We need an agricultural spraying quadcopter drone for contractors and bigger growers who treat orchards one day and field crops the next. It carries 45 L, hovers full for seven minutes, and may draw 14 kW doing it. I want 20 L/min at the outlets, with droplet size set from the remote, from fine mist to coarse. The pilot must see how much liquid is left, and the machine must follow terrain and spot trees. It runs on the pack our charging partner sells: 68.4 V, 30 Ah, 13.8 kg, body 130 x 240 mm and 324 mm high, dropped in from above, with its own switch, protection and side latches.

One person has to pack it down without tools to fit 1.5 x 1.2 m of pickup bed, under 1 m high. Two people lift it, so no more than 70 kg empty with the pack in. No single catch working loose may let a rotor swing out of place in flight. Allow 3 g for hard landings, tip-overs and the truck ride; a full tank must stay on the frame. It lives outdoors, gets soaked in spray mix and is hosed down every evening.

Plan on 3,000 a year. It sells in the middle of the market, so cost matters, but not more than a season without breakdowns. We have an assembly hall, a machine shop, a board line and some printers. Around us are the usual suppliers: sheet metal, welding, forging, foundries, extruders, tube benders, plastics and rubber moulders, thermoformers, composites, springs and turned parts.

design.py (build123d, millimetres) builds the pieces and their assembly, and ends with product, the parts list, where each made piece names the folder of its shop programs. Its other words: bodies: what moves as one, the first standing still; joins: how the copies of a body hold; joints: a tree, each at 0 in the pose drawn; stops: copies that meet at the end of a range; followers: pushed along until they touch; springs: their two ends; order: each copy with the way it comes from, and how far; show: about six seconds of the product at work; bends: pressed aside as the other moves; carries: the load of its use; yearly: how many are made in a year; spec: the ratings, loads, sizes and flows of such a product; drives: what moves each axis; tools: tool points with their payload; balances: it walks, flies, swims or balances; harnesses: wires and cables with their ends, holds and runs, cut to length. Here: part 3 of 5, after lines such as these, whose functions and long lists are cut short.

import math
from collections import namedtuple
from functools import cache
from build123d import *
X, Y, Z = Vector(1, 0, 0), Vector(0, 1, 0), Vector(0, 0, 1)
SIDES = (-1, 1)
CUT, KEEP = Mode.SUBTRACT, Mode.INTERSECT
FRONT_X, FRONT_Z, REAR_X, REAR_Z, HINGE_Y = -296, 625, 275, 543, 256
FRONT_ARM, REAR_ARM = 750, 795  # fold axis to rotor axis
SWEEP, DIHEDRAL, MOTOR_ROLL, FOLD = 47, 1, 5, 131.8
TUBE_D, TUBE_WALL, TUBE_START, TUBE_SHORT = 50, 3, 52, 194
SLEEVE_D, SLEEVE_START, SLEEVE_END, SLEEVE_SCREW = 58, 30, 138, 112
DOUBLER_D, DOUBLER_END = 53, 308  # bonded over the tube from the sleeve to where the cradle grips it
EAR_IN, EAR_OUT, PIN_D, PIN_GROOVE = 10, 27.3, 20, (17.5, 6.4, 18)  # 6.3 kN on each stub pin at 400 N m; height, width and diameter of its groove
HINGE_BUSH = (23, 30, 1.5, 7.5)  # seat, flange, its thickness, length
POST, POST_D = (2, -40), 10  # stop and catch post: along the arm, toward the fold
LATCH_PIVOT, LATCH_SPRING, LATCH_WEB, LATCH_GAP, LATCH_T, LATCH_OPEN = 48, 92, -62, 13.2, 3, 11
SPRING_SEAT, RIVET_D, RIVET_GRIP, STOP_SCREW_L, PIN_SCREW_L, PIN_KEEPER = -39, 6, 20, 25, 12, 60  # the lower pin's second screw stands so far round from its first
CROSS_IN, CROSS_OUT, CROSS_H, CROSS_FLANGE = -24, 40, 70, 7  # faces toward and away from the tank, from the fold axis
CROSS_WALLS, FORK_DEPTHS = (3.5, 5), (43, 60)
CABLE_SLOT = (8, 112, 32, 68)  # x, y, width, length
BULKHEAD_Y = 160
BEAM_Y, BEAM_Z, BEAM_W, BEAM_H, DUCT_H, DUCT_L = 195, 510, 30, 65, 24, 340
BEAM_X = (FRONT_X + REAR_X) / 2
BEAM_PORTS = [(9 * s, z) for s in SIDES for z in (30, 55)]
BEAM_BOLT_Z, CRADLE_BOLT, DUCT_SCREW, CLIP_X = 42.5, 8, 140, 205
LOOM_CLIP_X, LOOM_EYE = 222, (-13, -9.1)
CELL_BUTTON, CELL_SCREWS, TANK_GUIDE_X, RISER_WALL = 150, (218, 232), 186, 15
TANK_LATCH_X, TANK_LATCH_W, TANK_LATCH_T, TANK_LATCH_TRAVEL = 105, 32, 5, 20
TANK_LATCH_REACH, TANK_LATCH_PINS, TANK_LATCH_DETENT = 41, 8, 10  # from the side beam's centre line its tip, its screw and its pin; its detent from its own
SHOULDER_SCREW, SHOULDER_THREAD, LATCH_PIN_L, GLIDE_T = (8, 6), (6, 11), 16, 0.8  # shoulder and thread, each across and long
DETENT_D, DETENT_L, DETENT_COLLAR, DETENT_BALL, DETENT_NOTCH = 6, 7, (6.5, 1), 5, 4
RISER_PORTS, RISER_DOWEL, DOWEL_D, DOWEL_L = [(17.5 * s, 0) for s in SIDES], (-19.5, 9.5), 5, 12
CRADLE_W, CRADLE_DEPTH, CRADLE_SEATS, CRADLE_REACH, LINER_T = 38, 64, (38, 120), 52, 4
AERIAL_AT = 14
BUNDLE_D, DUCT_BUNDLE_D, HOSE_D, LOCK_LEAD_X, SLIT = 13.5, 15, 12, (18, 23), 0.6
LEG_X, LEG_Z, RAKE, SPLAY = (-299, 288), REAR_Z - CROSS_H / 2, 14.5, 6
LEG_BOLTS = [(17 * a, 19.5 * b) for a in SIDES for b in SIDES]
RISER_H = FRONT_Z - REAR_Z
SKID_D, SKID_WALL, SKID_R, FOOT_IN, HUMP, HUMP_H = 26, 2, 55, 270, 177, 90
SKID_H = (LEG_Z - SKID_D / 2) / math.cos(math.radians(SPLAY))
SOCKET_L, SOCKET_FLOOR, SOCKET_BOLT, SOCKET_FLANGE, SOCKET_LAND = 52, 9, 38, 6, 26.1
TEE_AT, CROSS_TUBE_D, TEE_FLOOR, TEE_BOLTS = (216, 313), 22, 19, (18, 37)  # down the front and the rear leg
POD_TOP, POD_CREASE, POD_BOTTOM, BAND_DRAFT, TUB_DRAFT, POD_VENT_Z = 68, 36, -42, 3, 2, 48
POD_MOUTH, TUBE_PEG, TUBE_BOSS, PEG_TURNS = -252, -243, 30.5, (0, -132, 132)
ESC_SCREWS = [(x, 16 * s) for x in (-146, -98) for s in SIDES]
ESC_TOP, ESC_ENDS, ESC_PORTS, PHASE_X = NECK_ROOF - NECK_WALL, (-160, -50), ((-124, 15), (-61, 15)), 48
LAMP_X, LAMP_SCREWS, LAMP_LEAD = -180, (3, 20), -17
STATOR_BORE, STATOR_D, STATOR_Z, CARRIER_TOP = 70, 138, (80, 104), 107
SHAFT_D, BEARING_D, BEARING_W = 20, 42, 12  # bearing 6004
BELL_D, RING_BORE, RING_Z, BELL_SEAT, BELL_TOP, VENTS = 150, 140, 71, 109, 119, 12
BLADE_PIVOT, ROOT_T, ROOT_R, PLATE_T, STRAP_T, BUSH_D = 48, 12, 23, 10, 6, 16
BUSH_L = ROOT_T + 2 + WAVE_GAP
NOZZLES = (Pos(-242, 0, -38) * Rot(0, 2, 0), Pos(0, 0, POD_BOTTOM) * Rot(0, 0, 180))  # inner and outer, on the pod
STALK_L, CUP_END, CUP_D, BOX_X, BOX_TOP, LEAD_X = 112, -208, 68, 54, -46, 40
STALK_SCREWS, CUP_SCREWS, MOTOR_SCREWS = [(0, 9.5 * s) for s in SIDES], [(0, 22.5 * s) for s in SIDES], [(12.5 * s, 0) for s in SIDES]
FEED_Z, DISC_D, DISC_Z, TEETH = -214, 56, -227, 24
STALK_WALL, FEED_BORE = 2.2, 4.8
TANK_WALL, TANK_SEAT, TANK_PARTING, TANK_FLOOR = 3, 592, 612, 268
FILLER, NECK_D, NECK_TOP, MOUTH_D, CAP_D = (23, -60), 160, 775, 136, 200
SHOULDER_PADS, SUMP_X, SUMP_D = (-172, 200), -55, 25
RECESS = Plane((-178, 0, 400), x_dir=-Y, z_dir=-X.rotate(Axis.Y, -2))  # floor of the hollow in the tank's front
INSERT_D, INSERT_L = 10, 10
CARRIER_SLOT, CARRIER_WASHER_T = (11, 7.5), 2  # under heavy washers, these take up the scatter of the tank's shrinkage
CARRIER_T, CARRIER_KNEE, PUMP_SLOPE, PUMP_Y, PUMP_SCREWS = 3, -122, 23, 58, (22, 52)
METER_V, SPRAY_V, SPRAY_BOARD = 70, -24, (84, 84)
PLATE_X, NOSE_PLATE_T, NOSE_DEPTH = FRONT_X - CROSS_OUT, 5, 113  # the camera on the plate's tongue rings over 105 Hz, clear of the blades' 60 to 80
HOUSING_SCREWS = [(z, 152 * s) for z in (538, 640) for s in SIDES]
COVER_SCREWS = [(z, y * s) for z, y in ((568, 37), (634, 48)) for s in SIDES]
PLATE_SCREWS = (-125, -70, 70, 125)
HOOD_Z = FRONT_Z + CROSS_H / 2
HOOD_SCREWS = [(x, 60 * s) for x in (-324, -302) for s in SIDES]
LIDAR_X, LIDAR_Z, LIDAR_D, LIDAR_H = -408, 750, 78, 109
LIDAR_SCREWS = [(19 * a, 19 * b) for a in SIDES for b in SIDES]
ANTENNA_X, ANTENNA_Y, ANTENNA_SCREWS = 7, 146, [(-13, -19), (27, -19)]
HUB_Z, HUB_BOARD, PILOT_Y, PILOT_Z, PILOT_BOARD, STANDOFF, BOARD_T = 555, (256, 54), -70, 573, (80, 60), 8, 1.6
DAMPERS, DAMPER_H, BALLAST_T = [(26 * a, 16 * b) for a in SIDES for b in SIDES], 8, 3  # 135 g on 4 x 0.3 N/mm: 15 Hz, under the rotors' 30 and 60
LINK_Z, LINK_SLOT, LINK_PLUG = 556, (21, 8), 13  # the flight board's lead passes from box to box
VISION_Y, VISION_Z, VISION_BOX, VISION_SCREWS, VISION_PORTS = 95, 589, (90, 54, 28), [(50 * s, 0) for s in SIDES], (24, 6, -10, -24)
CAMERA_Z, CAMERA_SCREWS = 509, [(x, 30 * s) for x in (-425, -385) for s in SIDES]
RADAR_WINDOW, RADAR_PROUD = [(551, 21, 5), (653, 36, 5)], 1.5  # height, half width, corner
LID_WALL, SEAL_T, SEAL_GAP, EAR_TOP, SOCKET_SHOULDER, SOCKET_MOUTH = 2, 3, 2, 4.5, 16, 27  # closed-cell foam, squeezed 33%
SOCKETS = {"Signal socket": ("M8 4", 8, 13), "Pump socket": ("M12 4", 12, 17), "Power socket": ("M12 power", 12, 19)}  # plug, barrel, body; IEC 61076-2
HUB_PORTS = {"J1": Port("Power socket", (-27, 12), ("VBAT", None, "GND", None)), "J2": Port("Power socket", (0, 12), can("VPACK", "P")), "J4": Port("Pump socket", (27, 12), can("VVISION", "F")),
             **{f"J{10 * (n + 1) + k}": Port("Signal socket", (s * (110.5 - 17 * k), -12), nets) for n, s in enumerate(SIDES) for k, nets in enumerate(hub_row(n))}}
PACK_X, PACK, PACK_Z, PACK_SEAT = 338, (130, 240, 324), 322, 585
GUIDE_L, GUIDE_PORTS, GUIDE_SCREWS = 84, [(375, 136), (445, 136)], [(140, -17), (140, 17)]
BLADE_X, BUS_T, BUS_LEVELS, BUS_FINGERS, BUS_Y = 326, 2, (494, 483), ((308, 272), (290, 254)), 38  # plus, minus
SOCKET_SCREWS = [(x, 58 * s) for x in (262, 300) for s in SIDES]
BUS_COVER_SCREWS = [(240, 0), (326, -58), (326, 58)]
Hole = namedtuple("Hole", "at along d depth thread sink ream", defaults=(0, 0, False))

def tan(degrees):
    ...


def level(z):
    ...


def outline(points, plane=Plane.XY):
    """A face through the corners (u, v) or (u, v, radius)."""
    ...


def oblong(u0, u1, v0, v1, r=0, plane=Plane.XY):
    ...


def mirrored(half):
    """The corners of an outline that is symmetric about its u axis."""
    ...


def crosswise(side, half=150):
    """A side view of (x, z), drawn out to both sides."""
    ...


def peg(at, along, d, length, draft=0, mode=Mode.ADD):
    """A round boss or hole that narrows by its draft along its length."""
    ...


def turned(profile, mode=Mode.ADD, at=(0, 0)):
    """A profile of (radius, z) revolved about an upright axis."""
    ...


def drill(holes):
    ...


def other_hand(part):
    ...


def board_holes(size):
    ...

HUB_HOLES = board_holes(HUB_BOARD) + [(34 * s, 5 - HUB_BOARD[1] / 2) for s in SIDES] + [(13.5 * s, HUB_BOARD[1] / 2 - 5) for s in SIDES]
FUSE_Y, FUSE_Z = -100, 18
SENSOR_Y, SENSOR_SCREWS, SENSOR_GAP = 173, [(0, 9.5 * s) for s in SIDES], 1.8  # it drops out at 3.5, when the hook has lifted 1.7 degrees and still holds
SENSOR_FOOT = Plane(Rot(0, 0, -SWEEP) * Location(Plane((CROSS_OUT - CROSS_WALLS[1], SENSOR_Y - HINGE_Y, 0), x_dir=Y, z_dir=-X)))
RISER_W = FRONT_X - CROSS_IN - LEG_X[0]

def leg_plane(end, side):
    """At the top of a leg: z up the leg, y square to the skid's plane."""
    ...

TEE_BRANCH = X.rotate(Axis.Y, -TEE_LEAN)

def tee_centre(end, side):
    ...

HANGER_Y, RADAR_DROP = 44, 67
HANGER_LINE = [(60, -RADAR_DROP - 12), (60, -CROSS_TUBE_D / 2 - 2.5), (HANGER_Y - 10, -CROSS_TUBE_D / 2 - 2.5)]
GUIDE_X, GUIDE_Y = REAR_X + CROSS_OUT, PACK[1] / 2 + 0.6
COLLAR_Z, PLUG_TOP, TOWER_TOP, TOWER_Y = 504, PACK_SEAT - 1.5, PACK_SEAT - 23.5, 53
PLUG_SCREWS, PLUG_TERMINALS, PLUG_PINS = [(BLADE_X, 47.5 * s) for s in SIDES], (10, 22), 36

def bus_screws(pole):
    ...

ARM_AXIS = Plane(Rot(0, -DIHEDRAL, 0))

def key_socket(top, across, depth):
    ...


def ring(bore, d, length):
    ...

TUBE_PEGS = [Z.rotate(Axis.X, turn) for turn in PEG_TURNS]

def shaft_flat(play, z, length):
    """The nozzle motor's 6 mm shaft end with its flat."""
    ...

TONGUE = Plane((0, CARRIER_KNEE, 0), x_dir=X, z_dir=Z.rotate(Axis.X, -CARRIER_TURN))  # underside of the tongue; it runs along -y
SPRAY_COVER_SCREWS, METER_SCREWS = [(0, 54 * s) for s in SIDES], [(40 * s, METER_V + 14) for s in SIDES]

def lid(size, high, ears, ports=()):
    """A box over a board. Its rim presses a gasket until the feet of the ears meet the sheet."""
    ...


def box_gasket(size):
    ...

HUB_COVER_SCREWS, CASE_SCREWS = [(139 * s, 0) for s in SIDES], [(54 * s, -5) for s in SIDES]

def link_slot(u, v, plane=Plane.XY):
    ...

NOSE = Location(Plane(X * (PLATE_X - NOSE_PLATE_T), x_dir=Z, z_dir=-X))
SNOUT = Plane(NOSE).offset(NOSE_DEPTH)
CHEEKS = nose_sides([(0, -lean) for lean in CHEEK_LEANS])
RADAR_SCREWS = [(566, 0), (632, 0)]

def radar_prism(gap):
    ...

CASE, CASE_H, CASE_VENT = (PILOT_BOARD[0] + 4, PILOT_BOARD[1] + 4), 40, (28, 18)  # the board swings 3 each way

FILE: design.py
@cache
def make_controller_case():
    with BuildPart() as case:
        add(lid(CASE, CASE_H, CASE_SCREWS))
        peg((*CASE_VENT, CASE_H), -Z, 4, LID_WALL, -3, CUT)
    return case.part


@cache
def make_controller_gasket():
    return box_gasket(CASE)

@cache
def make_ballast_plate():
    """Carries the flight board, and gives its dampers their mass."""
    with BuildPart() as plate:
        with BuildSketch():
            RectangleRounded(*PILOT_BOARD, 3)
            add(link_slot(*PILOT_SLOT), mode=CUT)
            for spots, d in ((board_holes(PILOT_BOARD), 4.2), (DAMPERS, 3.4)):
                with Locations(*spots):
                    Circle(d / 2, mode=CUT)
        extrude(amount=BALLAST_T)
    return plate.part


def bare_board(size, holes, slot=None):
    with BuildPart() as board:
        with BuildSketch():
            RectangleRounded(*size, 3)
            with Locations(*holes):
                Circle(1.6, mode=CUT)
            if slot:
                add(link_slot(*slot), mode=CUT)
        extrude(amount=BOARD_T)
    return board.part


HUB_SLOT, PILOT_SLOT = (PILOT_Y, LINK_Z - HUB_Z), (0, LINK_Z - PILOT_Z)


@cache
def make_hub_board():
    return bare_board(HUB_BOARD, HUB_HOLES, HUB_SLOT)


@cache
def make_flight_board():
    return bare_board(PILOT_BOARD, board_holes(PILOT_BOARD), PILOT_SLOT)


@cache
def make_spray_board():
    return bare_board(SPRAY_BOARD, board_holes(SPRAY_BOARD))


# ---------------------------------------------------------------- Bought parts

# Head diameter, head height, key
HEADS = {"ISO4762": {3: (5.5, 3, 2.5), 4: (7, 4, 3), 5: (8.5, 5, 4), 6: (10, 6, 5), 8: (13, 8, 6)},
         "ISO7380": {3: (5.7, 1.65, 2), 4: (7.6, 2.2, 2.5), 5: (9.5, 2.75, 3), 6: (10.5, 3.3, 4), 8: (14, 4.4, 5)},
         "ISO10642": {5: (11.2, 0, 3), 8: (17.9, 0, 5)}, "TAPPING": {3.5: (6.6, 2.9, 2.5)}}


@cache
def screw(name):
    standard, size = name.split()
    d, length = map(float, size.lstrip("M").split("x"))
    across, high, key = HEADS[standard][d]
    r, tip = across / 2, (0.35, 2.8) if standard == "TAPPING" else (0.38 * d, 0.12 * d)
    head = {"ISO4762": [(d / 2, 0), (r, 0), (r, 0.9 * high), (0.9 * r, high)], "ISO10642": [(d / 2, d / 2 - r), (r, 0)]}.get(standard, [(d / 2, 0), (r, 0), (r, 0.3 * high), (0.5 * r, high)])
    with BuildPart() as piece:
        turned([(0, -length), (tip[0], -length), (d / 2, tip[1] - length), *head, (0, high)])
        key_socket(high, key, 0.55 * high or 2)
    return piece.part


@cache
def make_lock_nut():
    with BuildPart() as nut:
        with BuildSketch():
            RegularPolygon(4, 6, major_radius=False)
        extrude(amount=4.7)
        peg((0, 0, 4.7), Z, 7.5, 1.5, 20)
        peg((0, 0, 0), Z, 5, 7, mode=CUT)
    return nut.part


def lathed(profile):
    with BuildPart() as piece:
        turned(profile)
    return piece.part


@cache
def make_clinch_nut():
    return lathed([(2.5, -0.9), (3.2, -0.9), (3.2, 0), (4.35, 0), (4.35, 2), (2.5, 2)])


@cache
def make_standoff():
    return ring(3, 4.2, STANDOFF)


@cache
def make_stop_post():
    return lathed([(0, 0), (POST_D / 2 - 1, 0), (POST_D / 2, 1), (POST_D / 2, CROSS_H - 1), (POST_D / 2 - 1, CROSS_H), (0, CROSS_H)])


@cache
def make_riser_dowel():
    return lathed([(0, 0), (DOWEL_D / 2, 0, 0.5), (DOWEL_D / 2, DOWEL_L, 0.5), (0, DOWEL_L)])


@cache
def make_hinge_bush():
    (seat, flange, t, length), bore = HINGE_BUSH, PIN_D / 2 + 0.03
    return lathed([(bore, t - length), (seat / 2 + 0.035, t - length), (seat / 2 + 0.035, 0), (flange / 2, 0), (flange / 2, t), (bore, t)])


@cache
def make_stop_screw():  # the knurl is drawn plain
    with BuildPart() as piece:
        turned([(0, -STOP_SCREW_L), (3.4, -STOP_SCREW_L), (4, 0.6 - STOP_SCREW_L), (4, 0), (9, 0), (9, 8.3), (8.3, 9), (0, 9)])
        key_socket(9, 6, 5)
    return piece.part


@cache
def make_pin_screw():
    with BuildPart() as piece:
        turned([(0, -PIN_SCREW_L), (2.3, -PIN_SCREW_L), (3, 0.7 - PIN_SCREW_L), (3, 0), (0, 0)])
        key_socket(0, 3, 3.5)
    return piece.part


@cache
def make_latch_rivet():
    return lathed([(0, 3.6), (3.6, 2.9, 2), (5.25, 0), (RIVET_D / 2, 0), (RIVET_D / 2, -RIVET_GRIP), (5.25, -RIVET_GRIP), (3.6, -RIVET_GRIP - 2.9, 2), (0, -RIVET_GRIP - 3.6)])


@cache
def make_bearing_inner_ring():
    return ring(SHAFT_D, 27, BEARING_W)


@cache
def make_bearing_outer_ring():
    return ring(27.5, BEARING_D, BEARING_W)


@cache
def make_carrier_washer():
    return ring(5.3, 15, CARRIER_WASHER_T)


@cache
def make_shaft_washer():
    return ring(8.4, 24, 2)


@cache
def make_blade_washer():
    return ring(BUSH_D + 0.2, 44, 1)


@cache
def make_blade_bush():
    return ring(8.2, BUSH_D, BUSH_L)


@cache
def make_blade_wave_washer():  # drawn flat
    return ring(BUSH_D + 1, 30, 0.5)


@cache
def make_bearing_spacer():
    """Backs up the upper inner ring, so that the shaft is pressed in past the balls."""
    return ring(SHAFT_D + 0.1, 25, CARRIER_TOP - POD_TOP - 2 * BEARING_W)


@cache
def make_magnet_ring():
    return ring(RING_BORE, BELL_D, BELL_SEAT - RING_Z)


@cache
def make_motor_stator():
    low, high = STATOR_Z
    with BuildPart() as stator:
        turned([(STATOR_BORE / 2, low), (STATOR_D / 2, low), (STATOR_D / 2, high), (STATOR_BORE / 2, high)])
        with BuildSketch(level(low - 4)):
            with PolarLocations(56, 36):
                Rectangle(20, 7)
        extrude(amount=high - low + 8)
    return stator.part


def arm_tube(length, hand):
    with BuildPart() as tube:
        peg(X * TUBE_START, X, TUBE_D, length - TUBE_SHORT - TUBE_START)
        peg(X * TUBE_START, X, TUBE_D - 2 * TUBE_WALL, length, mode=CUT)
        peg((SLEEVE_SCREW, 0, -30), Z, 5.3, 60, mode=CUT)
        for out in TUBE_PEGS:
            peg(X * (length + TUBE_PEG), out.rotate(Axis.X, -hand * MOTOR_ROLL), 5.3, 30, mode=CUT)
    return tube.part


@cache
def make_tube_doubler():
    return ring(TUBE_D + 0.1, DOUBLER_D, DOUBLER_END - SLEEVE_END)


@cache
def make_front_left_tube():
    return arm_tube(FRONT_ARM, 1)


@cache
def make_front_right_tube():
    return arm_tube(FRONT_ARM, -1)


@cache
def make_rear_left_tube():
    return arm_tube(REAR_ARM, -1)


@cache
def make_rear_right_tube():
    return arm_tube(REAR_ARM, 1)


ESC_BOTTOM = ESC_TOP - 30


@cache
def make_motor_controller():
    with BuildPart() as esc:
        extrude(oblong(*ESC_ENDS, -23, 23, 4, level(ESC_BOTTOM)), ESC_TOP - ESC_BOTTOM)
        for y in range(-18, 19, 6):
            extrude(oblong(-110, -74, y - 1, y + 1, 0, level(ESC_BOTTOM)), -9)
        drill([Hole((x, y, ESC_TOP), -Z, 4, 9) for x, y in ESC_SCREWS])
    return esc.part


@cache
def make_position_lamp():
    with BuildPart() as lamp:
        extrude(oblong(-8, 8, -21, 28, 5), 8, taper=8)
        fillet(lamp.edges().group_by(Axis.Z)[-1], 2)
        drill([Hole((0, v, 0), Z, 3, 5) for v in LAMP_SCREWS])
    return lamp.part


@cache
def make_feed_fuse():
    with BuildPart() as holder:
        extrude(oblong(-20, 20, -20, -6), 13)
        extrude(oblong(-5, 5, -6, 5), 3)
        peg((0, 0, 0), Z, 3.4, 3, mode=CUT)
    return holder.part


@cache
def make_slot_edging():
    w, length = CABLE_SLOT[2] / 2, CABLE_SLOT[3] / 2
    rim = lambda out: oblong(-w - out, w + out, -length - out, length + out, 12 + out, level(-1))
    with BuildPart() as edging:
        extrude(rim(2.5), 1)
        extrude(rim(0), CROSS_FLANGE + 2)
        extrude(rim(-1), CROSS_FLANGE + 2, mode=CUT)
    return edging.part


def round_socket(name):
    _, barrel, body = SOCKETS[name]
    return lathed([(0, 0), (body / 2, 0), (body / 2, SOCKET_SHOULDER), (barrel / 2, SOCKET_SHOULDER), (barrel / 2, SOCKET_MOUTH), (0, SOCKET_MOUTH)])


@cache
def make_signal_socket():
    return round_socket("Signal socket")


@cache
def make_pump_socket():
    return round_socket("Pump socket")


@cache
def make_power_socket():
    return round_socket("Power socket")


@cache
def make_gel_damper():
    return lathed([(0, -4.5), (1.5, -4.5), (1.5, 0), (4, 0), (4, DAMPER_H), (1.5, DAMPER_H), (1.5, DAMPER_H - 4), (0, DAMPER_H - 4)])


@cache
def make_case_vent():
    return lathed([(0, 0), (6, 0), (6, 0.5), (0, 0.5)])


@cache
def make_vision_computer():
    w, h, deep = VISION_BOX
    with BuildPart() as unit:
        extrude(oblong(-w / 2, w / 2, -h / 2, h / 2, 4), deep)
        extrude(oblong(-w / 2 - 10, w / 2 + 10, -6, 6, 3), 5.5)
        for k in range(-3, 4):
            extrude(oblong(11 * k - 1, 11 * k + 1, 3 - h / 2, h / 2 - 3, 0, level(deep)), 12)
        for x, y in VISION_SCREWS:
            peg((x, y, 0), Z, 4.5, 5.5, mode=CUT)
    return unit.part


@cache
def make_lead_grommet():
    return lathed([(2.2, 1.5), (6, 1.5), (6, 0), (4.5, 0), (4.5, -STALK_WALL), (5.3, -STALK_WALL), (4, -STALK_WALL - 2), (2.2, -STALK_WALL - 2)])


@cache
def make_lock_sensor():
    """In the fold's frame. Its head reaches between the latch's cheeks and faces the web."""
    face = LATCH_WEB + SENSOR_GAP
    with BuildPart() as sensor:
        extrude(oblong(-6, 6, -14, 14, 2, SENSOR_FOOT), 8)
        extrude(oblong(0, 20, -4.5, 4.5, 0, SENSOR_FOOT), 8)
        extrude(outline([(-22, -68), (-22, face), (-8, face), (-8, face + 7, 2), (-23, face + 7, 4), (-31, -68)]), 4.5, both=True)
        drill([Hole(SENSOR_FOOT.from_local_coords(p), SENSOR_FOOT.z_dir, 3, 5.5) for p in SENSOR_SCREWS])
    return sensor.part


NOZZLE_MOTOR = (-STALK_L - 2.5, CUP_END + 6)


@cache
def make_nozzle_motor():
    top, bottom = NOZZLE_MOTOR
    with BuildPart() as motor:
        turned([(0, top), (18, top), (18, bottom), (4.03, bottom), (4.03, bottom + 60), (0, bottom + 60)])
        drill([Hole((x, y, top), -Z, 3, 7) for x, y in MOTOR_SCREWS])
    return motor.part


@cache
def make_nozzle_motor_shaft():
    with BuildPart() as shaft:
        peg(Z * (DISC_Z + 7), Z, 8, NOZZLE_MOTOR[1] + 59.9 - DISC_Z - 7)
        add(shaft_flat(0, DISC_Z + 0.5, 6.5))
        peg(Z * (DISC_Z + 0.5), -Z, 4, 7)
    return shaft.part


@cache
def make_disc_nut():
    with BuildPart() as nut:
        with BuildSketch():
            RegularPolygon(3.5, 6, major_radius=False)
        extrude(amount=3.2)
        peg((0, 0, 3.2), Z, 6.6, 1.8, 15)
        peg((0, 0, 0), Z, 4, 6, mode=CUT)
    return nut.part


@cache
def make_nozzle_elbow():
    """Screws in along -z; its hose leaves along x."""
    with BuildPart() as fitting:
        turned([(0, -13), (3, -13), (3, 0), (6, 0), (6, 13), (5, 14), (0, 14)])
        peg(Z * 8, X, 10, 18)
        peg(Z * 8, X, 4.8, 18, mode=CUT)
        peg(Z * -13, Z, 3.9, 23.8, mode=CUT)
    return fitting.part


INLET, INLET_END, TEE_END = Vector(0, 24, 16), 34, 70


@cache
def make_valve_elbow():
    """Its blind stud stands in the outer stalk. The hose comes down from the pod, and a clear link leads on to the valve."""
    with BuildPart() as fitting:
        turned([(0, -7), (5, -7), (5, 0), (10, 0), (10, 24), (8, 26), (8, INLET_END), (0, INLET_END)])
        peg(INLET, -Y, 16, INLET.Y)
        peg(INLET, -Y, 8, INLET.Y, mode=CUT)
        peg(Z * INLET_END, -Z, 8, INLET_END - 10, mode=CUT)
    return fitting.part


@cache
def make_bulkhead_nut():
    with BuildPart() as nut:
        with BuildSketch():
            RegularPolygon(6.5, 6, major_radius=False, rotation=30)
            Circle(5, mode=CUT)
        extrude(amount=4)
    return nut.part


@cache
def make_valve_cap():
    return lathed([(0, -7), (5, -7), (5, 0), (10.5, 0), (10.5, 40), (7, 40), (7, 46), (0, 46)])


TEE_OUTLETS = [(-Y).rotate(Axis.X, -s * 42) for s in SIDES]


@cache
def make_valve_tee():
    with BuildPart() as tee:
        turned([(7, 40), (10, 40), (10, 47), (9, 48), (9, TEE_END), (4, TEE_END), (4, 47), (7, 47)])
        peg(Z * 55, -Y, 14, 24)
        for way in TEE_OUTLETS:
            peg((0, -17, 55), way, 10, 20)
        peg(Z * 55, -Y, 7, 20, mode=CUT)
        for way in TEE_OUTLETS:
            peg((0, -17, 55), way, 5, 20, mode=CUT)
    return tee.part


P_CLIP_EYE = (7.5, -28)


@cache
def make_beam_hose_clip():
    with BuildPart() as clip:
        with BuildSketch(Plane.YZ):
            add(oblong(0, 1.5, P_CLIP_EYE[1], 6))
            with Locations(P_CLIP_EYE):
                Circle(HOSE_D / 2 + 1.5)
                Circle(HOSE_D / 2, mode=CUT)
        extrude(amount=6, both=True)
        peg((0, 0, 0), Y, 4, 2, mode=CUT)
    return clip.part


@cache
def make_harness_clip():
    with BuildPart() as clip:
        with BuildSketch(Plane.YZ):
            add(oblong(LOOM_EYE[0], 6, -1.5, 0))
            with Locations(LOOM_EYE):
                Circle(DUCT_BUNDLE_D / 2 + 1.5)
                Circle(DUCT_BUNDLE_D / 2, mode=CUT)
        extrude(amount=5, both=True)
        peg((0, 0, 0), -Z, 4, 2, mode=CUT)
    return clip.part


COUPLING = Vector(-252, 196, 452)
COLLAR = leg_plane(-1, 1).offset(-SOCKET_L - 13)
COLLAR_SCREW = COLLAR.from_local_coords((-20, 4, 0))


@cache
def make_right_hose_coupling():
    with BuildPart() as coupling:
        peg(COLLAR.offset(-7).origin, COLLAR.z_dir, SKID_D + 6, 14)
        extrude(oblong(-25, -12, -5, 4, 1, COLLAR), 5, both=True)
        stay = COUPLING - COLLAR.origin
        peg(COLLAR.origin, stay, 9, stay.length)
        peg(COUPLING - X * 11, X, 21, 35)
        peg(COUPLING, -Y, 17, 24)
        peg(COLLAR.offset(-15).origin, COLLAR.z_dir, SKID_D + 0.06, 30, mode=CUT)
        extrude(oblong(-26, -10, -0.2, 1.2, 0, COLLAR), 8, both=True, mode=CUT)
        peg(COLLAR_SCREW, -COLLAR.y_dir, 3.4, 3, mode=CUT)
        peg(COLLAR_SCREW, -COLLAR.y_dir, 3, 10, mode=CUT)
        peg(COUPLING - X * 5, X, 8, 30, mode=CUT)
        peg(COUPLING, -Y, 7.8, 24, mode=CUT)
    return coupling.part


@cache
def make_left_hose_coupling():
    return other_hand(make_right_hose_coupling())


@cache
def make_load_cell():
    x0, x1 = CELL_BUTTON - 10, CELL_SCREWS[1] + 8
    with BuildPart() as cell:
        side = [(x0, 3), (x1 - 32, 3), (x1 - 32, 0), (x1, 0), (x1, 11), (CELL_BUTTON + 21, 11), (CELL_BUTTON + 20, TANK_SEAT - BEAM_Z - BEAM_H), (x0 + 3, TANK_SEAT - BEAM_Z - BEAM_H), (x0, 11)]
        extrude(outline(side, Plane.XZ), BEAM_W / 2, both=True)
        for x in CELL_SCREWS:
            peg((x, 0, 0), Z, 4.5, 11, mode=CUT)
    return cell.part


@cache
def make_tank_latch_screw():
    (d, shoulder), (thread, length) = SHOULDER_SCREW, SHOULDER_THREAD
    with BuildPart() as piece:
        turned([(0, -length), (thread / 2 - 0.7, -length), (thread / 2, 0.7 - length), (thread / 2, 0), (d / 2 - 0.3, 0), (d / 2, 0.3), (d / 2, shoulder), (6.5, shoulder), (6.5, shoulder + 5), (6, shoulder + 5.5), (0, shoulder + 5.5)])
        key_socket(shoulder + 5.5, 4, 3.3)
    return piece.part


@cache
def make_tank_latch_washer():
    return ring(SHOULDER_SCREW[0] + 0.2, 15, GLIDE_T)


@cache
def make_tank_latch_pin():
    r = SHOULDER_SCREW[0] / 2
    return lathed([(0, 0), (r - 0.8, 0), (r, 0.8), (r, LATCH_PIN_L - 0.8), (r - 0.8, LATCH_PIN_L), (0, LATCH_PIN_L)])


BALL_RISE = (DETENT_BALL - math.sqrt(DETENT_BALL ** 2 - DETENT_NOTCH ** 2)) / 2  # into a notch of the tank latch


@cache
def make_detent_case():  # its spring and its rolled lip are left out
    (collar, high), r, bore = DETENT_COLLAR, DETENT_D / 2, DETENT_BALL / 2 + 0.05
    return lathed([(0, -DETENT_L), (r - 0.3, -DETENT_L), (r, 0.3 - DETENT_L), (r, -high), (collar / 2, -high), (collar / 2, 0), (bore, 0), (bore, 1 - DETENT_L), (0, 1 - DETENT_L)])


@cache
def make_detent_ball():
    with BuildPart() as ball:
        with Locations((0, 0, BALL_RISE - DETENT_BALL / 2)):
            Sphere(DETENT_BALL / 2)
    return ball.part


@cache
def make_link_aerial():
    return lathed([(0, 11), (2.5, 11), (2.5, 0), (8, 0), (8, -20), (6.5, -24), (5, -135, 3), (0, -135)])


@cache
def make_positioning_antenna():
    with BuildPart() as antenna:
        turned([(0, 0), (22.5, 0), (21, 75, 6), (0, 75)], at=(ANTENNA_X, 0))
        extrude(oblong(ANTENNA_X - 26, ANTENNA_X + 26, -25, 0, 5), 3)
        for x, y in ANTENNA_SCREWS:
            peg((x, y, 0), Z, 4.5, 3, mode=CUT)
    return antenna.part


@cache
def make_lidar():
    r = LIDAR_D / 2
    with BuildPart() as lidar:
        turned([(0, 0), (r, 0), (r, 40), (r - 1.5, 42), (r - 1.5, LIDAR_H, 32), (0, LIDAR_H)])
        drill([Hole((x, y, 0), Z, 3, 7) for x, y in LIDAR_SCREWS])
    return lidar.part


@cache
def make_front_radar():
    with BuildPart() as radar:
        add(radar_prism(0).split(CHEEKS[0].offset(RADAR_PROUD), Keep.BOTTOM))
        fillet(radar.faces().sort_by(Axis.X)[0].edges(), 1.2)
        drill([Hole(SNOUT.from_local_coords(p), -X, 4, 7) for p in RADAR_SCREWS])
    return radar.part


def lens(at, along, d, length):
    """A barrel with its glass sunk behind a bezel."""
    along = Vector(along).normalized()
    peg(at, along, d, length)
    peg(Vector(at) + along * length, -along, d - 4, 2.5, 35, CUT)


@cache
def make_camera():
    """On one tray: a stereo bar, a tilting camera in a yoke, two lamps, and the finned encoder with a stereo pair that looks down."""
    z, drum = CAMERA_Z, Vector(-439, 0, 488)
    with BuildPart() as camera:
        extrude(outline(mirrored([(-358, 40, 6), (-400, 54, 10), (-446, 54, 8)]), level(z)), -5)
        add(crosswise([(-441, z - 3), (-441, 536, 3), (-469, 536, 3), (-464, 530), (-464, z + 1, 4)], 40))
        peg(drum - Y * 18, Y, 34, 36)
        lens(drum, (-1, 0, -0.2), 24, 23)
        add(crosswise([(-358, z - 2), (-420, z - 2), (-420, 472, 5), (-394, 470, 5), (-392, 489, 2), (-358, 489, 3)], 24))
        for y in range(-21, 22, 7):
            add(Pos(Y * y) * crosswise([(-360, 491), (-396, 491), (-396, 471), (-374, 472), (-360, 481)], 1.2))
        for s in SIDES:
            lens((-460, 25 * s, 521), -X, 16, 11)
            lens((-406, 12 * s, 476), -Z, 16, 11)
            add(Pos(Y * 20.5 * s) * crosswise([(-425, z - 2), (-456, z - 1), (-449, 478, 9), (-429, 478, 9)], 2.5))
            peg(drum + Y * 23 * s, Y * s, 16, 4, 10)
            lamp, beam = Vector(-404, 48 * s, 499), Vector(-1, 0.1 * s, -0.35).normalized()
            peg(lamp, beam, 18, 26)
            for k in range(4):
                peg(lamp + beam * (6 + 5 * k), beam, 24, 2)
            lens(lamp + beam * 26, beam, 27, 14)
        for x, y in CAMERA_SCREWS:
            peg((x, y, z), -Z, 3.5, 5, mode=CUT)
            peg((x, y, z - 5), -Z, 9, 50, mode=CUT)
    return camera.part


@cache
def make_ground_radar():
    with BuildPart() as radar:
        revolve(outline(mirrored([(0, 60), (42, 60, 8), (42, 49), (41, 49), (41, 47.5), (42, 47.5)])), Axis.Y)  # a seam at each end cap
        drill([Hole((0, 60 * s, z), -s * Y, 4, 9) for s in SIDES for z in (0, 24)])
    return radar.part


@cache
def make_battery():
    x0, x1, w, top = PACK_X, PACK_X + PACK[0], PACK[1] / 2, PACK_Z + PACK[2]
    with BuildPart() as pack:
        with BuildSketch(level(PACK_Z + 6)):
            add(oblong(x0, x1, -w, w, 14))
            with Locations(((x0 + x1) / 2, 0)):
                with GridLocations(PACK[0], 24, 2, 9):
                    Rectangle(7, 7, mode=CUT)
                with GridLocations(22, PACK[1], 5, 2):
                    Rectangle(7, 7, mode=CUT)
        extrude(amount=PACK_SEAT - PACK_Z - 6)
        extrude(oblong(x0, x1, -w, w, 14, level(PACK_Z + 6)), 22)
        with BuildSketch(level(PACK_Z + 1)):  # ribs under the floor
            with Locations(((x0 + x1) / 2, 0)):
                with GridLocations(0, 24, 1, 8):
                    Rectangle(PACK[0] - 8, 6)
        extrude(amount=5)
        for s in SIDES:
            for x in (x0, x1 - 26):
                extrude(oblong(x, x + 26, s * (w - 26), s * w, 5, level(PACK_Z)), 38)
            catch = REAR_Z - GUIDE_L / 2 - 0.2
            extrude(outline([(s * (w - 4), catch), (s * (w + 1.4), catch), (s * (w - 0.5), catch - 12), (s * (w - 4), catch - 12)], Plane.YZ.offset(x0 + 49)), 32)
        extrude(outline(mirrored([(x1 + 5, w + 7, 17), (x0 - 2, w + 7, 10), (x0 - 2, 56, 4), (GUIDE_X - 2, 50, 6)]), level(PACK_SEAT)), top - PACK_SEAT)
        chamfer(pack.edges().group_by(Axis.Z)[-1], 3)
        extrude(oblong(x0 + 22, x1 - 18, -62, 62, 12, level(top)), -36, mode=CUT)
        extrude(oblong(x0 + 55, x0 + 79, top - 12, top, 4, Plane.XZ), 62, both=True)
        peg((GUIDE_X + 22, 30, top), -Z, 14, 1, mode=CUT)
        for k in range(4):
            peg((GUIDE_X + 22, 8 - 12 * k, top), -Z, 5, 1, mode=CUT)
        for s in SIDES:
            extrude(oblong(BLADE_X - 1, BLADE_X + 1, s * 3.5, s * 28.5, 0, level(PACK_SEAT)), 27, mode=CUT)
            peg((BLADE_X, s * PLUG_PINS, PACK_SEAT), Z, 7.2, 36, mode=CUT)
        extrude(oblong(BLADE_X - 9.2, BLADE_X - 4.8, -8.2, 8.2, 0, level(PACK_SEAT)), 10, mode=CUT)
        extrude(oblong(x0 + 4, x1 - 4, 4 - w, w - 4, 1, level(PACK_Z)), PACK[2] + 1, taper=-25, mode=KEEP)  # the feet lead the pack into its guides
    return pack.part


@cache
def make_battery_plug():
    """The coned pins enter first and centre its floating contact block; then come the power blades, and last the signal pins."""
    with BuildPart() as plug:
        extrude(oblong(GUIDE_X + 1, 336, 1 - TOWER_Y, TOWER_Y - 1, 3, level(TOWER_TOP)), 4)
        extrude(oblong(GUIDE_X + 1, 336, -42, 42, 3, level(TOWER_TOP)), PLUG_TOP - TOWER_TOP)
        extrude(oblong(BLADE_X - 9, BLADE_X - 5, -8, 8, 0, level(PLUG_TOP)), 10)
        for s in SIDES:
            blade = [(BLADE_X + u, PLUG_TOP + v) for v, u in mirrored([(0, 1), (22, 1), (25, 0.3)])]
            extrude(outline(blade, Plane.XZ.offset(-s * 16)), 12, both=True)
            turned([(0, PLUG_TOP), (3.5, PLUG_TOP), (3.5, PLUG_TOP + 28), (1, PLUG_TOP + 35), (0, PLUG_TOP + 35)], at=(BLADE_X, s * PLUG_PINS))
            extrude(oblong(BLADE_X - 1, BLADE_X + 1.6, s * 3.5, s * 28.5, 0, level(TOWER_TOP)), 17, mode=CUT)
            for y in PLUG_TERMINALS:
                peg((BLADE_X, s * y, TOWER_TOP + 8), X, 10.5, 12, mode=CUT)
                peg((BLADE_X, s * y, TOWER_TOP + 8), -X, 5, 8.5, mode=CUT)
        for x, y in PLUG_SCREWS:
            peg((x, y, TOWER_TOP), Z, 4, 4, mode=CUT)
    return plug.part


@cache
def make_filler_strainer():  # the mesh is drawn as a closed skin
    r = MOUTH_D / 2 - 0.5
    return lathed([(0, -70), (r - 12, -70, 6), (r, 0), (r + 4, 0), (r + 4, 1.5), (r - 1.2, 1.5), (r - 13, -68.8, 5), (0, -68.8)])


@cache
def make_cap_vent():
    return lathed([(2, -8), (5, -8), (5, 0), (15, 0), (15, 6), (11, 8), (11, 22, 4), (0, 22), (0, 14), (2, 14)])


@cache
def make_tank_insert():  # the knurl is drawn plain
    return lathed([(0, 0.5 - INSERT_L), (INSERT_D / 2 + 0.04, 0.5 - INSERT_L, 2), (INSERT_D / 2 + 0.04, 0), (7.5, 0), (7.5, 1.5), (2.5, 1.5), (2.5, 2 - INSERT_L), (0, 2 - INSERT_L)])


# The pumps stand in the product's frame
CARRIER = RECESS.offset(1.5)
PUMP_SEAT = Plane(CARRIER.location * TONGUE.location)
SUMP = Vector(SUMP_X, 0, TANK_FLOOR - 13)
PUMP_EYE = PUMP_SEAT.from_local_coords((PUMP_Y, -10, -33))
SUCTION = (PUMP_EYE - SUMP).normalized()
PUMP_OUTLET = PUMP_SEAT.from_local_coords((16, -40, -33))
PUMP_LEAD = PUMP_SEAT.from_local_coords((PUMP_Y, -78, 8))


@cache
def make_left_pump():
    seat = PUMP_SEAT
    with BuildPart() as pump:
        barrel = [(0, -5), (26, -5, 3), (32, -12), (32, -30), (29, -32), (29, -84), (31, -85), (31, -100, 4), (0, -100)]
        axis = Plane(seat.location * Pos(PUMP_Y, 0, -33))
        revolve(outline(barrel, axis), Axis(axis.origin, axis.y_dir))
        extrude(oblong(PUMP_Y - 9, PUMP_Y + 9, -60, -14, 3, seat), -12)
        for k in range(4):
            peg(axis.from_local_coords((X * 31).rotate(Axis.Y, 45 + 90 * k) - Y * 14), -axis.y_dir, 9, 22)
        peg(PUMP_EYE, -SUCTION, 18, 26)
        peg(PUMP_OUTLET - seat.x_dir * 8, seat.x_dir, 17, 28)
        peg(PUMP_OUTLET, seat.z_dir, 14, 30)
        peg(PUMP_LEAD, -seat.z_dir, 14, 16)
        drill([Hole(seat.from_local_coords((PUMP_Y, -v)), -seat.z_dir, 4, 9) for v in PUMP_SCREWS])
    return pump.part


@cache
def make_right_pump():
    return other_hand(make_left_pump())


METER_IN, METER_OUT = Vector(16, -32, 44), Vector(48, 0, 67)


@cache
def make_flow_meter():
    with BuildPart() as meter:
        extrude(oblong(-46, 46, -20, 20, 4), 3)
        extrude(oblong(-34, 34, -20, 20, 7), 78, taper=1)
        for s in SIDES:
            peg((s * METER_IN.X, METER_IN.Y, METER_IN.Z), Y, 16, 14)
            peg((s * METER_OUT.X, 0, METER_OUT.Z), -s * X, 16, 17)
        for u, v in METER_SCREWS:
            peg((u, v - METER_V, 0), Z, 3.4, 3, mode=CUT)
    return meter.part


@cache
def make_sump_strainer():
    with BuildPart() as strainer:
        r = SUMP_D / 2
        turned([(r - 2, 4), (r, 4), (r, 0), (24, 0), (24, -3), (21, -4), (21, -24), (25, -24), (25, -38, 3), (0, -38), (0, -32), (17, -32), (17, -6), (r - 2, -6)])
        for s in SIDES:
            way = Vector(SUCTION.X, s * SUCTION.Y, SUCTION.Z)
            peg(way * 18 - Z * 13, way, 16, 16)
            peg(-Z * 13, way, 8, 34, mode=CUT)
    return strainer.part


# ---------------------------------------------------------------- Places, bodies and order of assembly

# Every screw in a metal thread is locked: by a nylon patch where it clamps plastics, otherwise by medium thread lock, and on the rotors by the strong kind.
SCREWS = {"Beam screw": "ISO4762 M5x14", "Joint screw": "ISO7380 M6x35", "Riser bolt": "ISO4762 M5x95", "Cross bolt": "ISO4762 M5x45", "Hanger bolt": "ISO4762 M5x35",
          "Riser screw": "ISO4762 M6x35", "Crossbeam screw": "ISO4762 M6x20", "Carrier screw": "ISO4762 M5x12",
          "Bracket screw": "ISO4762 M5x10", "Button screw": "ISO7380 M5x8", "Cover screw": "ISO4762 M4x10", "Controller screw": "ISO4762 M4x12", "Cell screw": "ISO7380 M4x16",
          "Radar screw": "ISO7380 M4x8", "Small screw": "ISO4762 M3x8", "Board screw": "ISO4762 M3x6", "Tapping screw": "TAPPING 3.5x13", "Sheet screw": "TAPPING 3.5x6.5", "Motor screw thread lock": "ISO4762 M6x16",
          "Shaft screw thread lock": "ISO7380 M8x16", "Centre screw thread lock": "ISO10642 M8x20", "Hub screw thread lock": "ISO10642 M5x16", "Blade bolt thread lock": "ISO4762 M8x30"}
PLACES, BODIES, JOINS, JOINTS, STOPS, SPRINGS, DRIVES, BENDS, FOLLOWERS = {}, {"frame": []}, [], [], [], [], [], [], []
ORDER = []
HOME = Location()


def spot(frame, *p):
    return [round(v, 3) for v in (frame * Pos(Vector(*p))).position]


def way(frame, v):
    return [round(c, 6) for c in (frame * Pos(Vector(v))).position - frame.position]


def on_side(v, side):
    """A point or direction of the right side, on this side."""
    return Vector(v.X, side * v.Y, v.Z)


def put(steps, body, name, places, come=None, travel=60):
    """Places copies of a piece, and fits them in one step from the given side."""
    places = places if isinstance(places, list) else [places]
    known = PLACES.setdefault(name, [])
    copies = [f"{name}-{len(known) + k + 1}" for k in range(len(places))]
    known += places
    BODIES.setdefault(body, []).extend(copies)
    steps.append({"put": copies} | ({"from": list(come), "travel": travel} if come is not None else {}))
    return copies if len(copies) > 1 else copies[0]


def fasten(steps, body, name, frame, points, out, z=None):
    """Screws or nuts that bear at these points of a frame and come from the side out."""
    places = [frame * Location(Plane(Vector(*p) if z is None else Vector(*p, z), z_dir=out)) for p in points]
    length = float(SCREWS[name].split("x")[1]) if name in SCREWS else 10
    return put(steps, body, name, places, way(frame, out), length + 3)


def group(steps, name, inner, come, travel):
    steps += [{"group": name, "steps": inner}, {"put": ["@" + name], "from": list(come), "travel": travel}]


def together(steps):
    """The last two steps are one: the halves of a bought unit."""
    last = steps.pop()
    steps[-1]["put"] = steps[-1]["put"] + last["put"]


def join(copies, other, how):
    JOINS.extend([c, other, how] for c in ([copies] if isinstance(copies, str) else copies))


Arm = namedtuple("Arm", "name end side hand phase hinge axis pod")

def arm_frames(name, end, side, phase):
    """hand is 1 where the arm folds anticlockwise and its rotor turns clockwise."""
    x, z, length = (REAR_X, REAR_Z, REAR_ARM) if end > 0 else (FRONT_X, FRONT_Z, FRONT_ARM)
    hinge = Pos(x, side * HINGE_Y, z) * Rot(0, 0, side * (90 - end * (90 - SWEEP)))
    axis = hinge * ARM_AXIS.location
    return Arm(name, end, side, end * side, phase, hinge, axis, axis * Pos(length, 0, 0) * Rot(-end * side * MOTOR_ROLL, 0, 0))


ARMS = [arm_frames("front left", -1, -1, 60), arm_frames("front right", -1, 1, 119), arm_frames("rear left", 1, -1, 14), arm_frames("rear right", 1, 1, 101)]
CROSS = {-1: Pos(FRONT_X, 0, FRONT_Z) * Rot(0, 0, 180), 1: Pos(REAR_X, 0, REAR_Z)}
BEAM = {s: Pos(BEAM_X, s * BEAM_Y, BEAM_Z) * Rot(0, 0, 90 - 90 * s) for s in SIDES}
CRADLE = {s: BEAM[s] * Location(Plane(Y * BEAM_W / 2, x_dir=-X, z_dir=Y)) for s in SIDES}
HUB = Location(Plane((PLATE_X, 0, HUB_Z), x_dir=Y, z_dir=X))
PILOT, VISION = (Location(Plane((PLATE_X - NOSE_PLATE_T, *at), x_dir=-Y, z_dir=-X)) for at in ((PILOT_Y, PILOT_Z), (VISION_Y, VISION_Z)))
SPRAY = CARRIER.location * Pos(0, SPRAY_V, CARRIER_T)
FUSE = CROSS[1] * Location(Plane((CROSS_IN, FUSE_Y, FUSE_Z), x_dir=-Y, z_dir=-X))
RADAR_MOUNT = Pos(tee_centre(1, 1).X, 0, tee_centre(1, 1).Z)
DUCT_EYE, DUCT_END, TUBE_GROMMETS = (-1.85, 13), DUCT_L / 2 - 8, (TUBE_START + 7, -260)


def grommet_name(end, where):
    return f"{'twin ' * (end > 0)}{where} grommet".capitalize()


def grommet_frames(arm):
    """At the root and at the tip of the tube: z along it, x toward the hose."""
    return [frame * Location(Plane(X * x, x_dir=toward, z_dir=X)) for frame, x, toward in zip((arm.axis, arm.pod), TUBE_GROMMETS, (-arm.hand * Y, -Z))]


def fit_frame():
    steps, body = ORDER, "frame"
    beams = {1: put(steps, body, "Rear crossbeam", CROSS[1])}

    def bulkheads(end):
        for s in SIDES:
            place = CROSS[end] * Pos(0, s * end * BULKHEAD_Y + 5, 0) * Rot(90, 0, 0)
            join(put(steps, body, grommet_name(end, "beam"), place, Y * s, 140), beams[end], "glue")
            join(put(steps, body, "Slot edging", CROSS[end] * Pos(CABLE_SLOT[0], s * CABLE_SLOT[1], -CROSS_H / 2), -Z, 15), beams[end], "glue")

    bulkheads(1)
    put(steps, body, "Side beam", [BEAM[s] for s in SIDES], -X)
    ports = [(s * BEAM_Y + y, BEAM_Z + z) for s in SIDES for y, z in BEAM_PORTS]
    wall = REAR_X + CROSS_IN + CROSS_WALLS[0]
    for s in SIDES:
        put(steps, body, "Joint plate", Pos(wall, s * BEAM_Y, REAR_Z) * Plane.YZ.location, Y * s, 110)
    for outer in (True, False):  # the outer screws, in the fork's window, line the plate up for the inner ones
        fasten(steps, body, "Joint screw", HOME, [(wall + PLATE_T, y, z) for y, z in ports if (abs(y) > BEAM_Y) == outer], X)
        steps[-1]["travel"] = 90
    for s in SIDES:
        riser, foot = [], Pos(LEG_X[0], s * BEAM_Y, LEG_Z)
        post = put(riser, body, "Riser", foot)
        join(put(riser, body, "Riser dowel", foot * Pos(*RISER_DOWEL, RISER_H - 7), Z, 15), post, "press")
        group(steps, f"riser {s}", riser, -X, 60)
    fasten(steps, body, "Riser screw", HOME, [(LEG_X[0] + RISER_W - RISER_WALL, y, z) for y, z in ports], -X)
    steps[-1]["travel"] = 80
    beams[-1] = put(steps, body, "Front crossbeam", CROSS[-1], Z)
    fasten(steps, body, "Crossbeam screw", HOME, [(LEG_X[0] + x, s * BEAM_Y + y) for s in SIDES for x, y in RISER_PORTS], Z, LEG_Z + RISER_H + CROSS_FLANGE)
    steps[-1]["travel"] = 90
    bulkheads(-1)


def fit_landing_gear():
    steps, body = [], "frame"

    def bolt(into, frame, at, half):
        fasten(into, body, "Cross bolt", frame, [at + Y * half], Y)
        fasten(into, body, "Lock nut", frame, [at - Y * half], -Y)

    tees, frames = {}, {}
    for s in SIDES:
        side = frames[s] = []
        skid = put(side, body, "Skid", Pos(sum(LEG_X) / 2, s * BEAM_Y, LEG_Z) * Rot(s * SPLAY, 0, 0) * Pos(0, 0, -SKID_H))
        for end in SIDES:
            leg = leg_plane(end, s)
            tees[end, s] = tee = Location(Plane(tee_centre(end, s), x_dir=-s * (Y - leg.z_dir * leg.z_dir.Y), z_dir=leg.z_dir))
            put(side, body, "Tee shell A", tee, way(tee, Y), 30)
            put(side, body, "Tee shell B", tee, way(tee, -Y), 30)
            bolt(side, tee, -Z * TEE_BOLTS[0], 18)
            if end < 0:
                join(put(side, body, ("Left", "Right")[s > 0] + " hose coupling", HOME, leg.z_dir, 90), skid, "clamp")
                fasten(side, body, "Small screw", HOME, [on_side(COLLAR_SCREW, s)], on_side(COLLAR.y_dir, s))
            join(put(side, body, "Leg socket A" if end == s else "Leg socket B", leg.location * Rot(0, 0, 90 - 90 * end), leg.z_dir), skid, "glue")
            bolt(side, leg.location * Rot(0, 0, 90 - 90 * s), -Z * SOCKET_BOLT, 18)
    steps += frames[1]
    rake = math.degrees(math.atan(tan(RAKE) / math.cos(math.radians(SPLAY))))
    for end, name in zip(SIDES, ("Front cross tube", "Rear cross tube")):
        put(steps, body, name, Pos(tee_centre(end, 1).X, 0, tee_centre(end, 1).Z) * Rot(0, -end * rake, 0), -Y)
    group(steps, "left skid", frames[-1], -Y, 80)
    for tee in tees.values():
        bolt(steps, tee, TEE_BRANCH * TEE_BOLTS[1], 18)
    radar = []
    put(radar, body, "Ground radar", RADAR_MOUNT * Pos(0, 0, -RADAR_DROP))
    for turn in (0, 180):
        hanger = RADAR_MOUNT * Rot(0, 0, turn)
        put(radar, body, "Radar hanger", hanger, way(hanger, Y))
        fasten(radar, body, "Cover screw", hanger, [(0, 62.5, z - RADAR_DROP) for z in (0, 24)], Y)
    fasten(radar, body, "Lock nut", RADAR_MOUNT, [(0, s * HANGER_Y) for s in SIDES], -Z, HANGER_LINE[1][1])
    radar[-1].update({"from": [1, 0, 0], "travel": 30})
    group(steps, "ground radar", radar, -Z, 40)
    fasten(steps, body, "Hanger bolt", RADAR_MOUNT, [(0, s * HANGER_Y) for s in SIDES], Z, CROSS_TUBE_D / 2)
    group(ORDER, "landing gear", steps, -Z, 60)
    for end, name, z in ((-1, "Riser bolt", LEG_Z + RISER_H), (1, "Beam screw", LEG_Z)):
        fasten(ORDER, body, name, HOME, [(LEG_X[end > 0] + x, s * BEAM_Y + y) for s in SIDES for x, y in LEG_BOLTS], Z, z + CROSS_FLANGE)


def fit_beam_fittings():
    steps, body = ORDER, "frame"
    for s in SIDES:
        beam, cradle, duct = BEAM[s], CRADLE[s], []
        channel = put(duct, body, "Duct", beam)
        eyes = [beam * Location(Plane((s * end * DUCT_END - 5, *DUCT_EYE), x_dir=Y, z_dir=X)) for end in SIDES]
        join(put(duct, body, "Duct grommet", eyes, Z), channel, "glue")
        group(steps, f"duct {s}", duct, -Z, 60)
        fasten(steps, body, "Sheet screw", beam, [(e * DUCT_SCREW, -BEAM_W / 2 - 1.5, BEAM_BOLT_Z) for e in SIDES], -Y)
        holder = put(steps, body, "Arm cradle", cradle, Y * s)
        fasten(steps, body, "Cross bolt", cradle, [(e * CRADLE_BOLT, BEAM_BOLT_Z) for e in SIDES], -Z, -BEAM_W)
        fasten(steps, body, "Lock nut", cradle, [(e * CRADLE_BOLT, BEAM_BOLT_Z) for e in SIDES], Z, 3.5)
        aerial = cradle * Rot(-0.6, 0, 0) * Pos(0, 0, AERIAL_AT) * Rot(-90, 0, 0)
        put(steps, body, "Link aerial", aerial, -Z, 20)
        fasten(steps, body, "Lock nut", aerial, [(0, 0)], Z, 3.27)
        join(put(steps, body, "Cradle liner", [cradle * Location(Plane((0, y, CRADLE_REACH), x_dir=Y, z_dir=X)) for y in CRADLE_SEATS], Y * s), holder, "glue")
        for end in SIDES:
            cell = beam * Pos(0, 0, BEAM_H) * Rot(0, 0, 90 - 90 * s * end)
            put(steps, body, "Load cell", cell, Z)
            fasten(steps, body, "Cell screw", cell, [(x, 0) for x in CELL_SCREWS], Z, 11)
            guide = beam * Pos(s * end * TANK_GUIDE_X, -BEAM_W / 2, BEAM_BOLT_Z) * Rot(90, 0, 0)
            put(steps, body, "Tank guide", guide, -Y * s, 30)
            fasten(steps, body, "Board screw", guide, [(0, 0)], Z, 3)
            steps[-1]["travel"] = 30
            clip = beam * Pos(s * end * LOOM_CLIP_X, 0, DUCT_H)
            put(steps, body, "Harness clip", clip)
            steps[-1]["path"] = [[0, 0, -30], [0, 150 * s, 0]]
            fasten(steps, body, "Sheet screw", clip, [(0, 0, -1.5)], -Z)
        clip = beam * Pos(s * CLIP_X, BEAM_W / 2, 9)
        put(steps, body, "Beam hose clip", clip, Y * s)
        fasten(steps, body, "Sheet screw", clip, [(0, 1.5, 0)], Y)
    for arm in ARMS:
        fold = arm.hinge * Rot(90 - 90 * arm.hand, 0, 0)
        put(steps, body, "Lock sensor", fold)
        steps[-1]["path"] = [way(CROSS[arm.end], X * -12), [0, arm.side * 130, 0]]
        fasten(steps, body, "Small screw", fold * SENSOR_FOOT.location, SENSOR_SCREWS, -Z, -CROSS_WALLS[1])


def fit_tank_latches(side):
    steps, body, beam, out = ORDER, "frame", f"Side beam-{1 + (side > 0)}", [0, side, 0]
    for end in SIDES:
        name = f"{('front', 'rear')[end > 0]} {('left', 'right')[side > 0]} tank latch"
        seat = BEAM[side] * Pos(side * end * TANK_LATCH_X, 0, BEAM_H)
        detent, post = seat * Pos(TANK_LATCH_DETENT, 0, 0), seat * Pos(0, -TANK_LATCH_PINS, 0)
        pin = put(steps, body, "Tank latch pin", seat * Pos(0, TANK_LATCH_PINS, TANK_LATCH_T - LATCH_PIN_L), Z, 15)
        case = put(steps, body, "Detent case", detent, Z, 15)
        ball = put(steps, f"{name} ball", "Detent ball", detent)
        together(steps)
        join([pin, case], beam, "press")
        latch = put(steps, name, "Tank latch", seat, Z, 15)
        put(steps, body, "Tank latch washer", post * Pos(0, 0, TANK_LATCH_T), Z, 15)
        screw = put(steps, body, "Tank latch screw thread lock", post, Z, 25)
        JOINTS.extend([{"name": name, "type": "slide", "on": body, "moves": name, "at": spot(seat, 0, 0, TANK_LATCH_T / 2), "axis": out, "range": [0, TANK_LATCH_TRAVEL], "holds_by": [ball, latch]},
                       {"name": f"{name} ball", "type": "slide", "on": body, "moves": f"{name} ball", "at": spot(detent, 0, 0, -2), "axis": [0, 0, -1], "range": [0, BALL_RISE]}])
        FOLLOWERS.append({"joint": f"{name} ball", "between": [ball, latch], "toward": -1})
        STOPS.extend({"joint": name, "at": at, "between": [latch, stop]} for at, stop in ((0, pin), (TANK_LATCH_TRAVEL, screw)))
        OPENED.update({ball: [0, 0, -BALL_RISE], latch: [v * TANK_LATCH_TRAVEL for v in out]})


OPENED, TERMINALS, SOCKET_COPIES, NOZZLE_COPIES = {}, {}, {}, {}


def fit_battery_bay():
    steps, body = [], "frame"
    put(steps, body, "Battery socket", HOME)
    put(steps, body, "Battery plug", HOME, Z)
    fasten(steps, body, "Tapping screw", HOME, PLUG_SCREWS, Z, TOWER_TOP + 4)
    for pole, name in enumerate(("Plus bus plate", "Minus bus plate")):
        plate, studs = [], [(x, s * BUS_Y) for x in BUS_FINGERS[pole] for s in SIDES]
        copy = put(plate, body, name, HOME)
        join(fasten(plate, body, "Clinch nut", HOME, studs, Z, BUS_LEVELS[pole] + BUS_T), copy, "press")
        group(steps, name.lower(), plate, -Z, 150)
        fasten(steps, body, "Tapping screw", HOME, bus_screws(pole), -Z, BUS_LEVELS[pole])
        fasten(steps, body, "Button screw", HOME, [(BLADE_X + 1, SIDES[pole] * y, TOWER_TOP + 8) for y in PLUG_TERMINALS], X)
        TERMINALS.update(zip(studs, fasten(steps, body, "Button screw", HOME, studs, -Z, BUS_LEVELS[pole])))
    group(ORDER, "battery socket", steps, -Z, 120)
    steps = ORDER
    fasten(steps, body, "Cover screw", HOME, SOCKET_SCREWS, -Z, LEG_Z - 3)
    put(steps, body, "Feed fuse", FUSE, -X, 30)
    fasten(steps, body, "Board screw", FUSE, [(0, 0)], Z, 3)
    put(steps, body, "Battery guide", [Pos(0, 0, REAR_Z) * Rot(turn, 0, 0) for turn in (180, 0)], X)
    fasten(steps, body, "Bracket screw", HOME, [(GUIDE_X + 5, s * y, REAR_Z + z) for s in SIDES for y, z in GUIDE_SCREWS], X)
    put(steps, body, "Battery collar", HOME, Z, 120)
    fasten(steps, body, "Cover screw", HOME, [(x, s * y) for x, y in GUIDE_PORTS for s in SIDES], Z, PACK_SEAT + 2.5)


def fit_standoffs(steps, frame, holes, sheet, thickness):
    join(put(steps, "frame", "Standoff", [frame * Pos(u, v, -thickness) for u, v in holes], way(frame, -Z), 12), sheet, "press")


def fit_board(steps, frame, name, holes, thickness, ports):
    seat, out, board = frame * Pos(0, 0, STANDOFF - thickness), way(frame, Z), []
    copy = put(board if ports else steps, "frame", f"{name} board", seat, None if ports else out)
    for ref, port in ports.items():
        place = seat * Pos(*port.at, BOARD_T)
        SOCKET_COPIES[name, ref] = put(board, "frame", port.socket, place, out, 10), place, port
        join(SOCKET_COPIES[name, ref][0], copy, "solder")
    if ports:
        group(steps, f"{name.lower()} board", board, out, 60)
    fasten(steps, "frame", "Board screw", seat, holes, Z, BOARD_T)
    if ports:
        put(steps, "frame", f"{name} seal", seat * Pos(0, 0, BOARD_T + SOCKET_SHOULDER + SEAL_GAP - SEAL_T), out)


def fit_lid(steps, frame, gasket, cover, ears, sheet):
    join(put(steps, "frame", gasket, frame, way(frame, Z)), sheet, "glue")  # self-adhesive
    copy = put(steps, "frame", cover, frame, way(frame, Z))
    fasten(steps, "frame", "Small screw", frame, ears, Z, EAR_TOP)
    return copy


def fit_avionics():
    steps, body, sprung, floating = [], "frame", [], PILOT * Pos(0, 0, DAMPER_H)
    plate = put(steps, body, "Nose plate", HOME)
    fit_standoffs(steps, HUB, HUB_HOLES, plate, NOSE_PLATE_T)
    fit_board(steps, HUB, "Hub", HUB_HOLES, NOSE_PLATE_T, HUB_PORTS)
    fasten(steps, body, "Gel damper", PILOT, DAMPERS, Z, 0)
    deck = floating * Pos(0, 0, BALLAST_T)
    fit_standoffs(sprung, deck, board_holes(PILOT_BOARD), put(sprung, body, "Ballast plate", floating), BALLAST_T)
    group(steps, "ballast", sprung, -X, 40)
    fasten(steps, body, "Board screw", deck, DAMPERS, Z, 0)
    fit_board(steps, deck, "Flight", board_holes(PILOT_BOARD), BALLAST_T, {})
    fit_lid(steps, HUB, "Hub gasket", "Hub cover", HUB_COVER_SCREWS, plate)
    case = fit_lid(steps, PILOT, "Controller gasket", "Controller case", CASE_SCREWS, plate)
    join(put(steps, body, "Case vent", PILOT * Pos(*CASE_VENT, CASE_H), -X, 10), case, "glue")  # the barometer breathes through it
    put(steps, body, "Vision computer", VISION, -X)  # on thermal paste
    fasten(steps, body, "Cover screw", VISION, VISION_SCREWS, Z, 5.5)
    group(ORDER, "avionics", steps, -X, 80)
    fasten(ORDER, body, "Bracket screw", NOSE, [(FRONT_Z, y) for y in PLATE_SCREWS], Z, 0)
    for s in SIDES:
        foot = CROSS[-1] * Pos(ANTENNA_X, -s * ANTENNA_Y, CROSS_H / 2) * Rot(0, 0, 90 + 90 * s) * Pos(-ANTENNA_X, 0, 0)
        put(ORDER, body, "Positioning antenna", foot, Z)
        fasten(ORDER, body, "Cover screw", foot, ANTENNA_SCREWS, Z, 3)


def close_nose():
    steps, body = [], "frame"
    put(steps, body, "Nose housing", NOSE)
    put(steps, body, "Front radar", HOME, -X)
    fasten(steps, body, "Radar screw", SNOUT.location, RADAR_SCREWS, -Z, -2.5)
    put(steps, body, "Nose cover", HOME, -X, 90)
    fasten(steps, body, "Tapping screw", SNOUT.location, COVER_SCREWS, -Z, -2.5)
    group(ORDER, "nose", steps, -X, 200)
    fasten(ORDER, body, "Controller screw", NOSE, HOUSING_SCREWS[2:], Z, 2.5)
    fasten(ORDER, body, "Board screw", NOSE, HOUSING_SCREWS[:2], Z, 2.5)
    put(ORDER, body, "Camera", HOME, -Z)
    fasten(ORDER, body, "Small screw", HOME, CAMERA_SCREWS, -Z, CAMERA_Z - 5)
    steps, lidar = [], Pos(LIDAR_X, 0, LIDAR_Z)
    put(steps, body, "Nose hood", HOME)
    put(steps, body, "Lidar", lidar, Z)
    fasten(steps, body, "Small screw", lidar, LIDAR_SCREWS, -Z, -2.5)
    group(ORDER, "hood", steps, Z, 60)
    fasten(ORDER, body, "Cover screw", HOME, HOOD_SCREWS, Z, HOOD_Z + 2.5)
    steps = []
    cover = put(steps, body, "Bus cover", HOME)
    for s in SIDES:
        wall = Pos(0, s * 65.5, LEG_Z - 3) * Rot(-90 - 2 * s, 0, 0) * Pos(0, 0.15, -SEAL_T * (s > 0))
        join(put(steps, body, "Bus seal", wall, -s * Y, 20), cover, "glue")
    group(ORDER, "bus cover", steps, -Z, 60)
    fasten(ORDER, body, "Tapping screw", HOME, BUS_COVER_SCREWS, -Z, 470)


def nozzle_frame(arm, k):
    return arm.pod * NOZZLES[k]
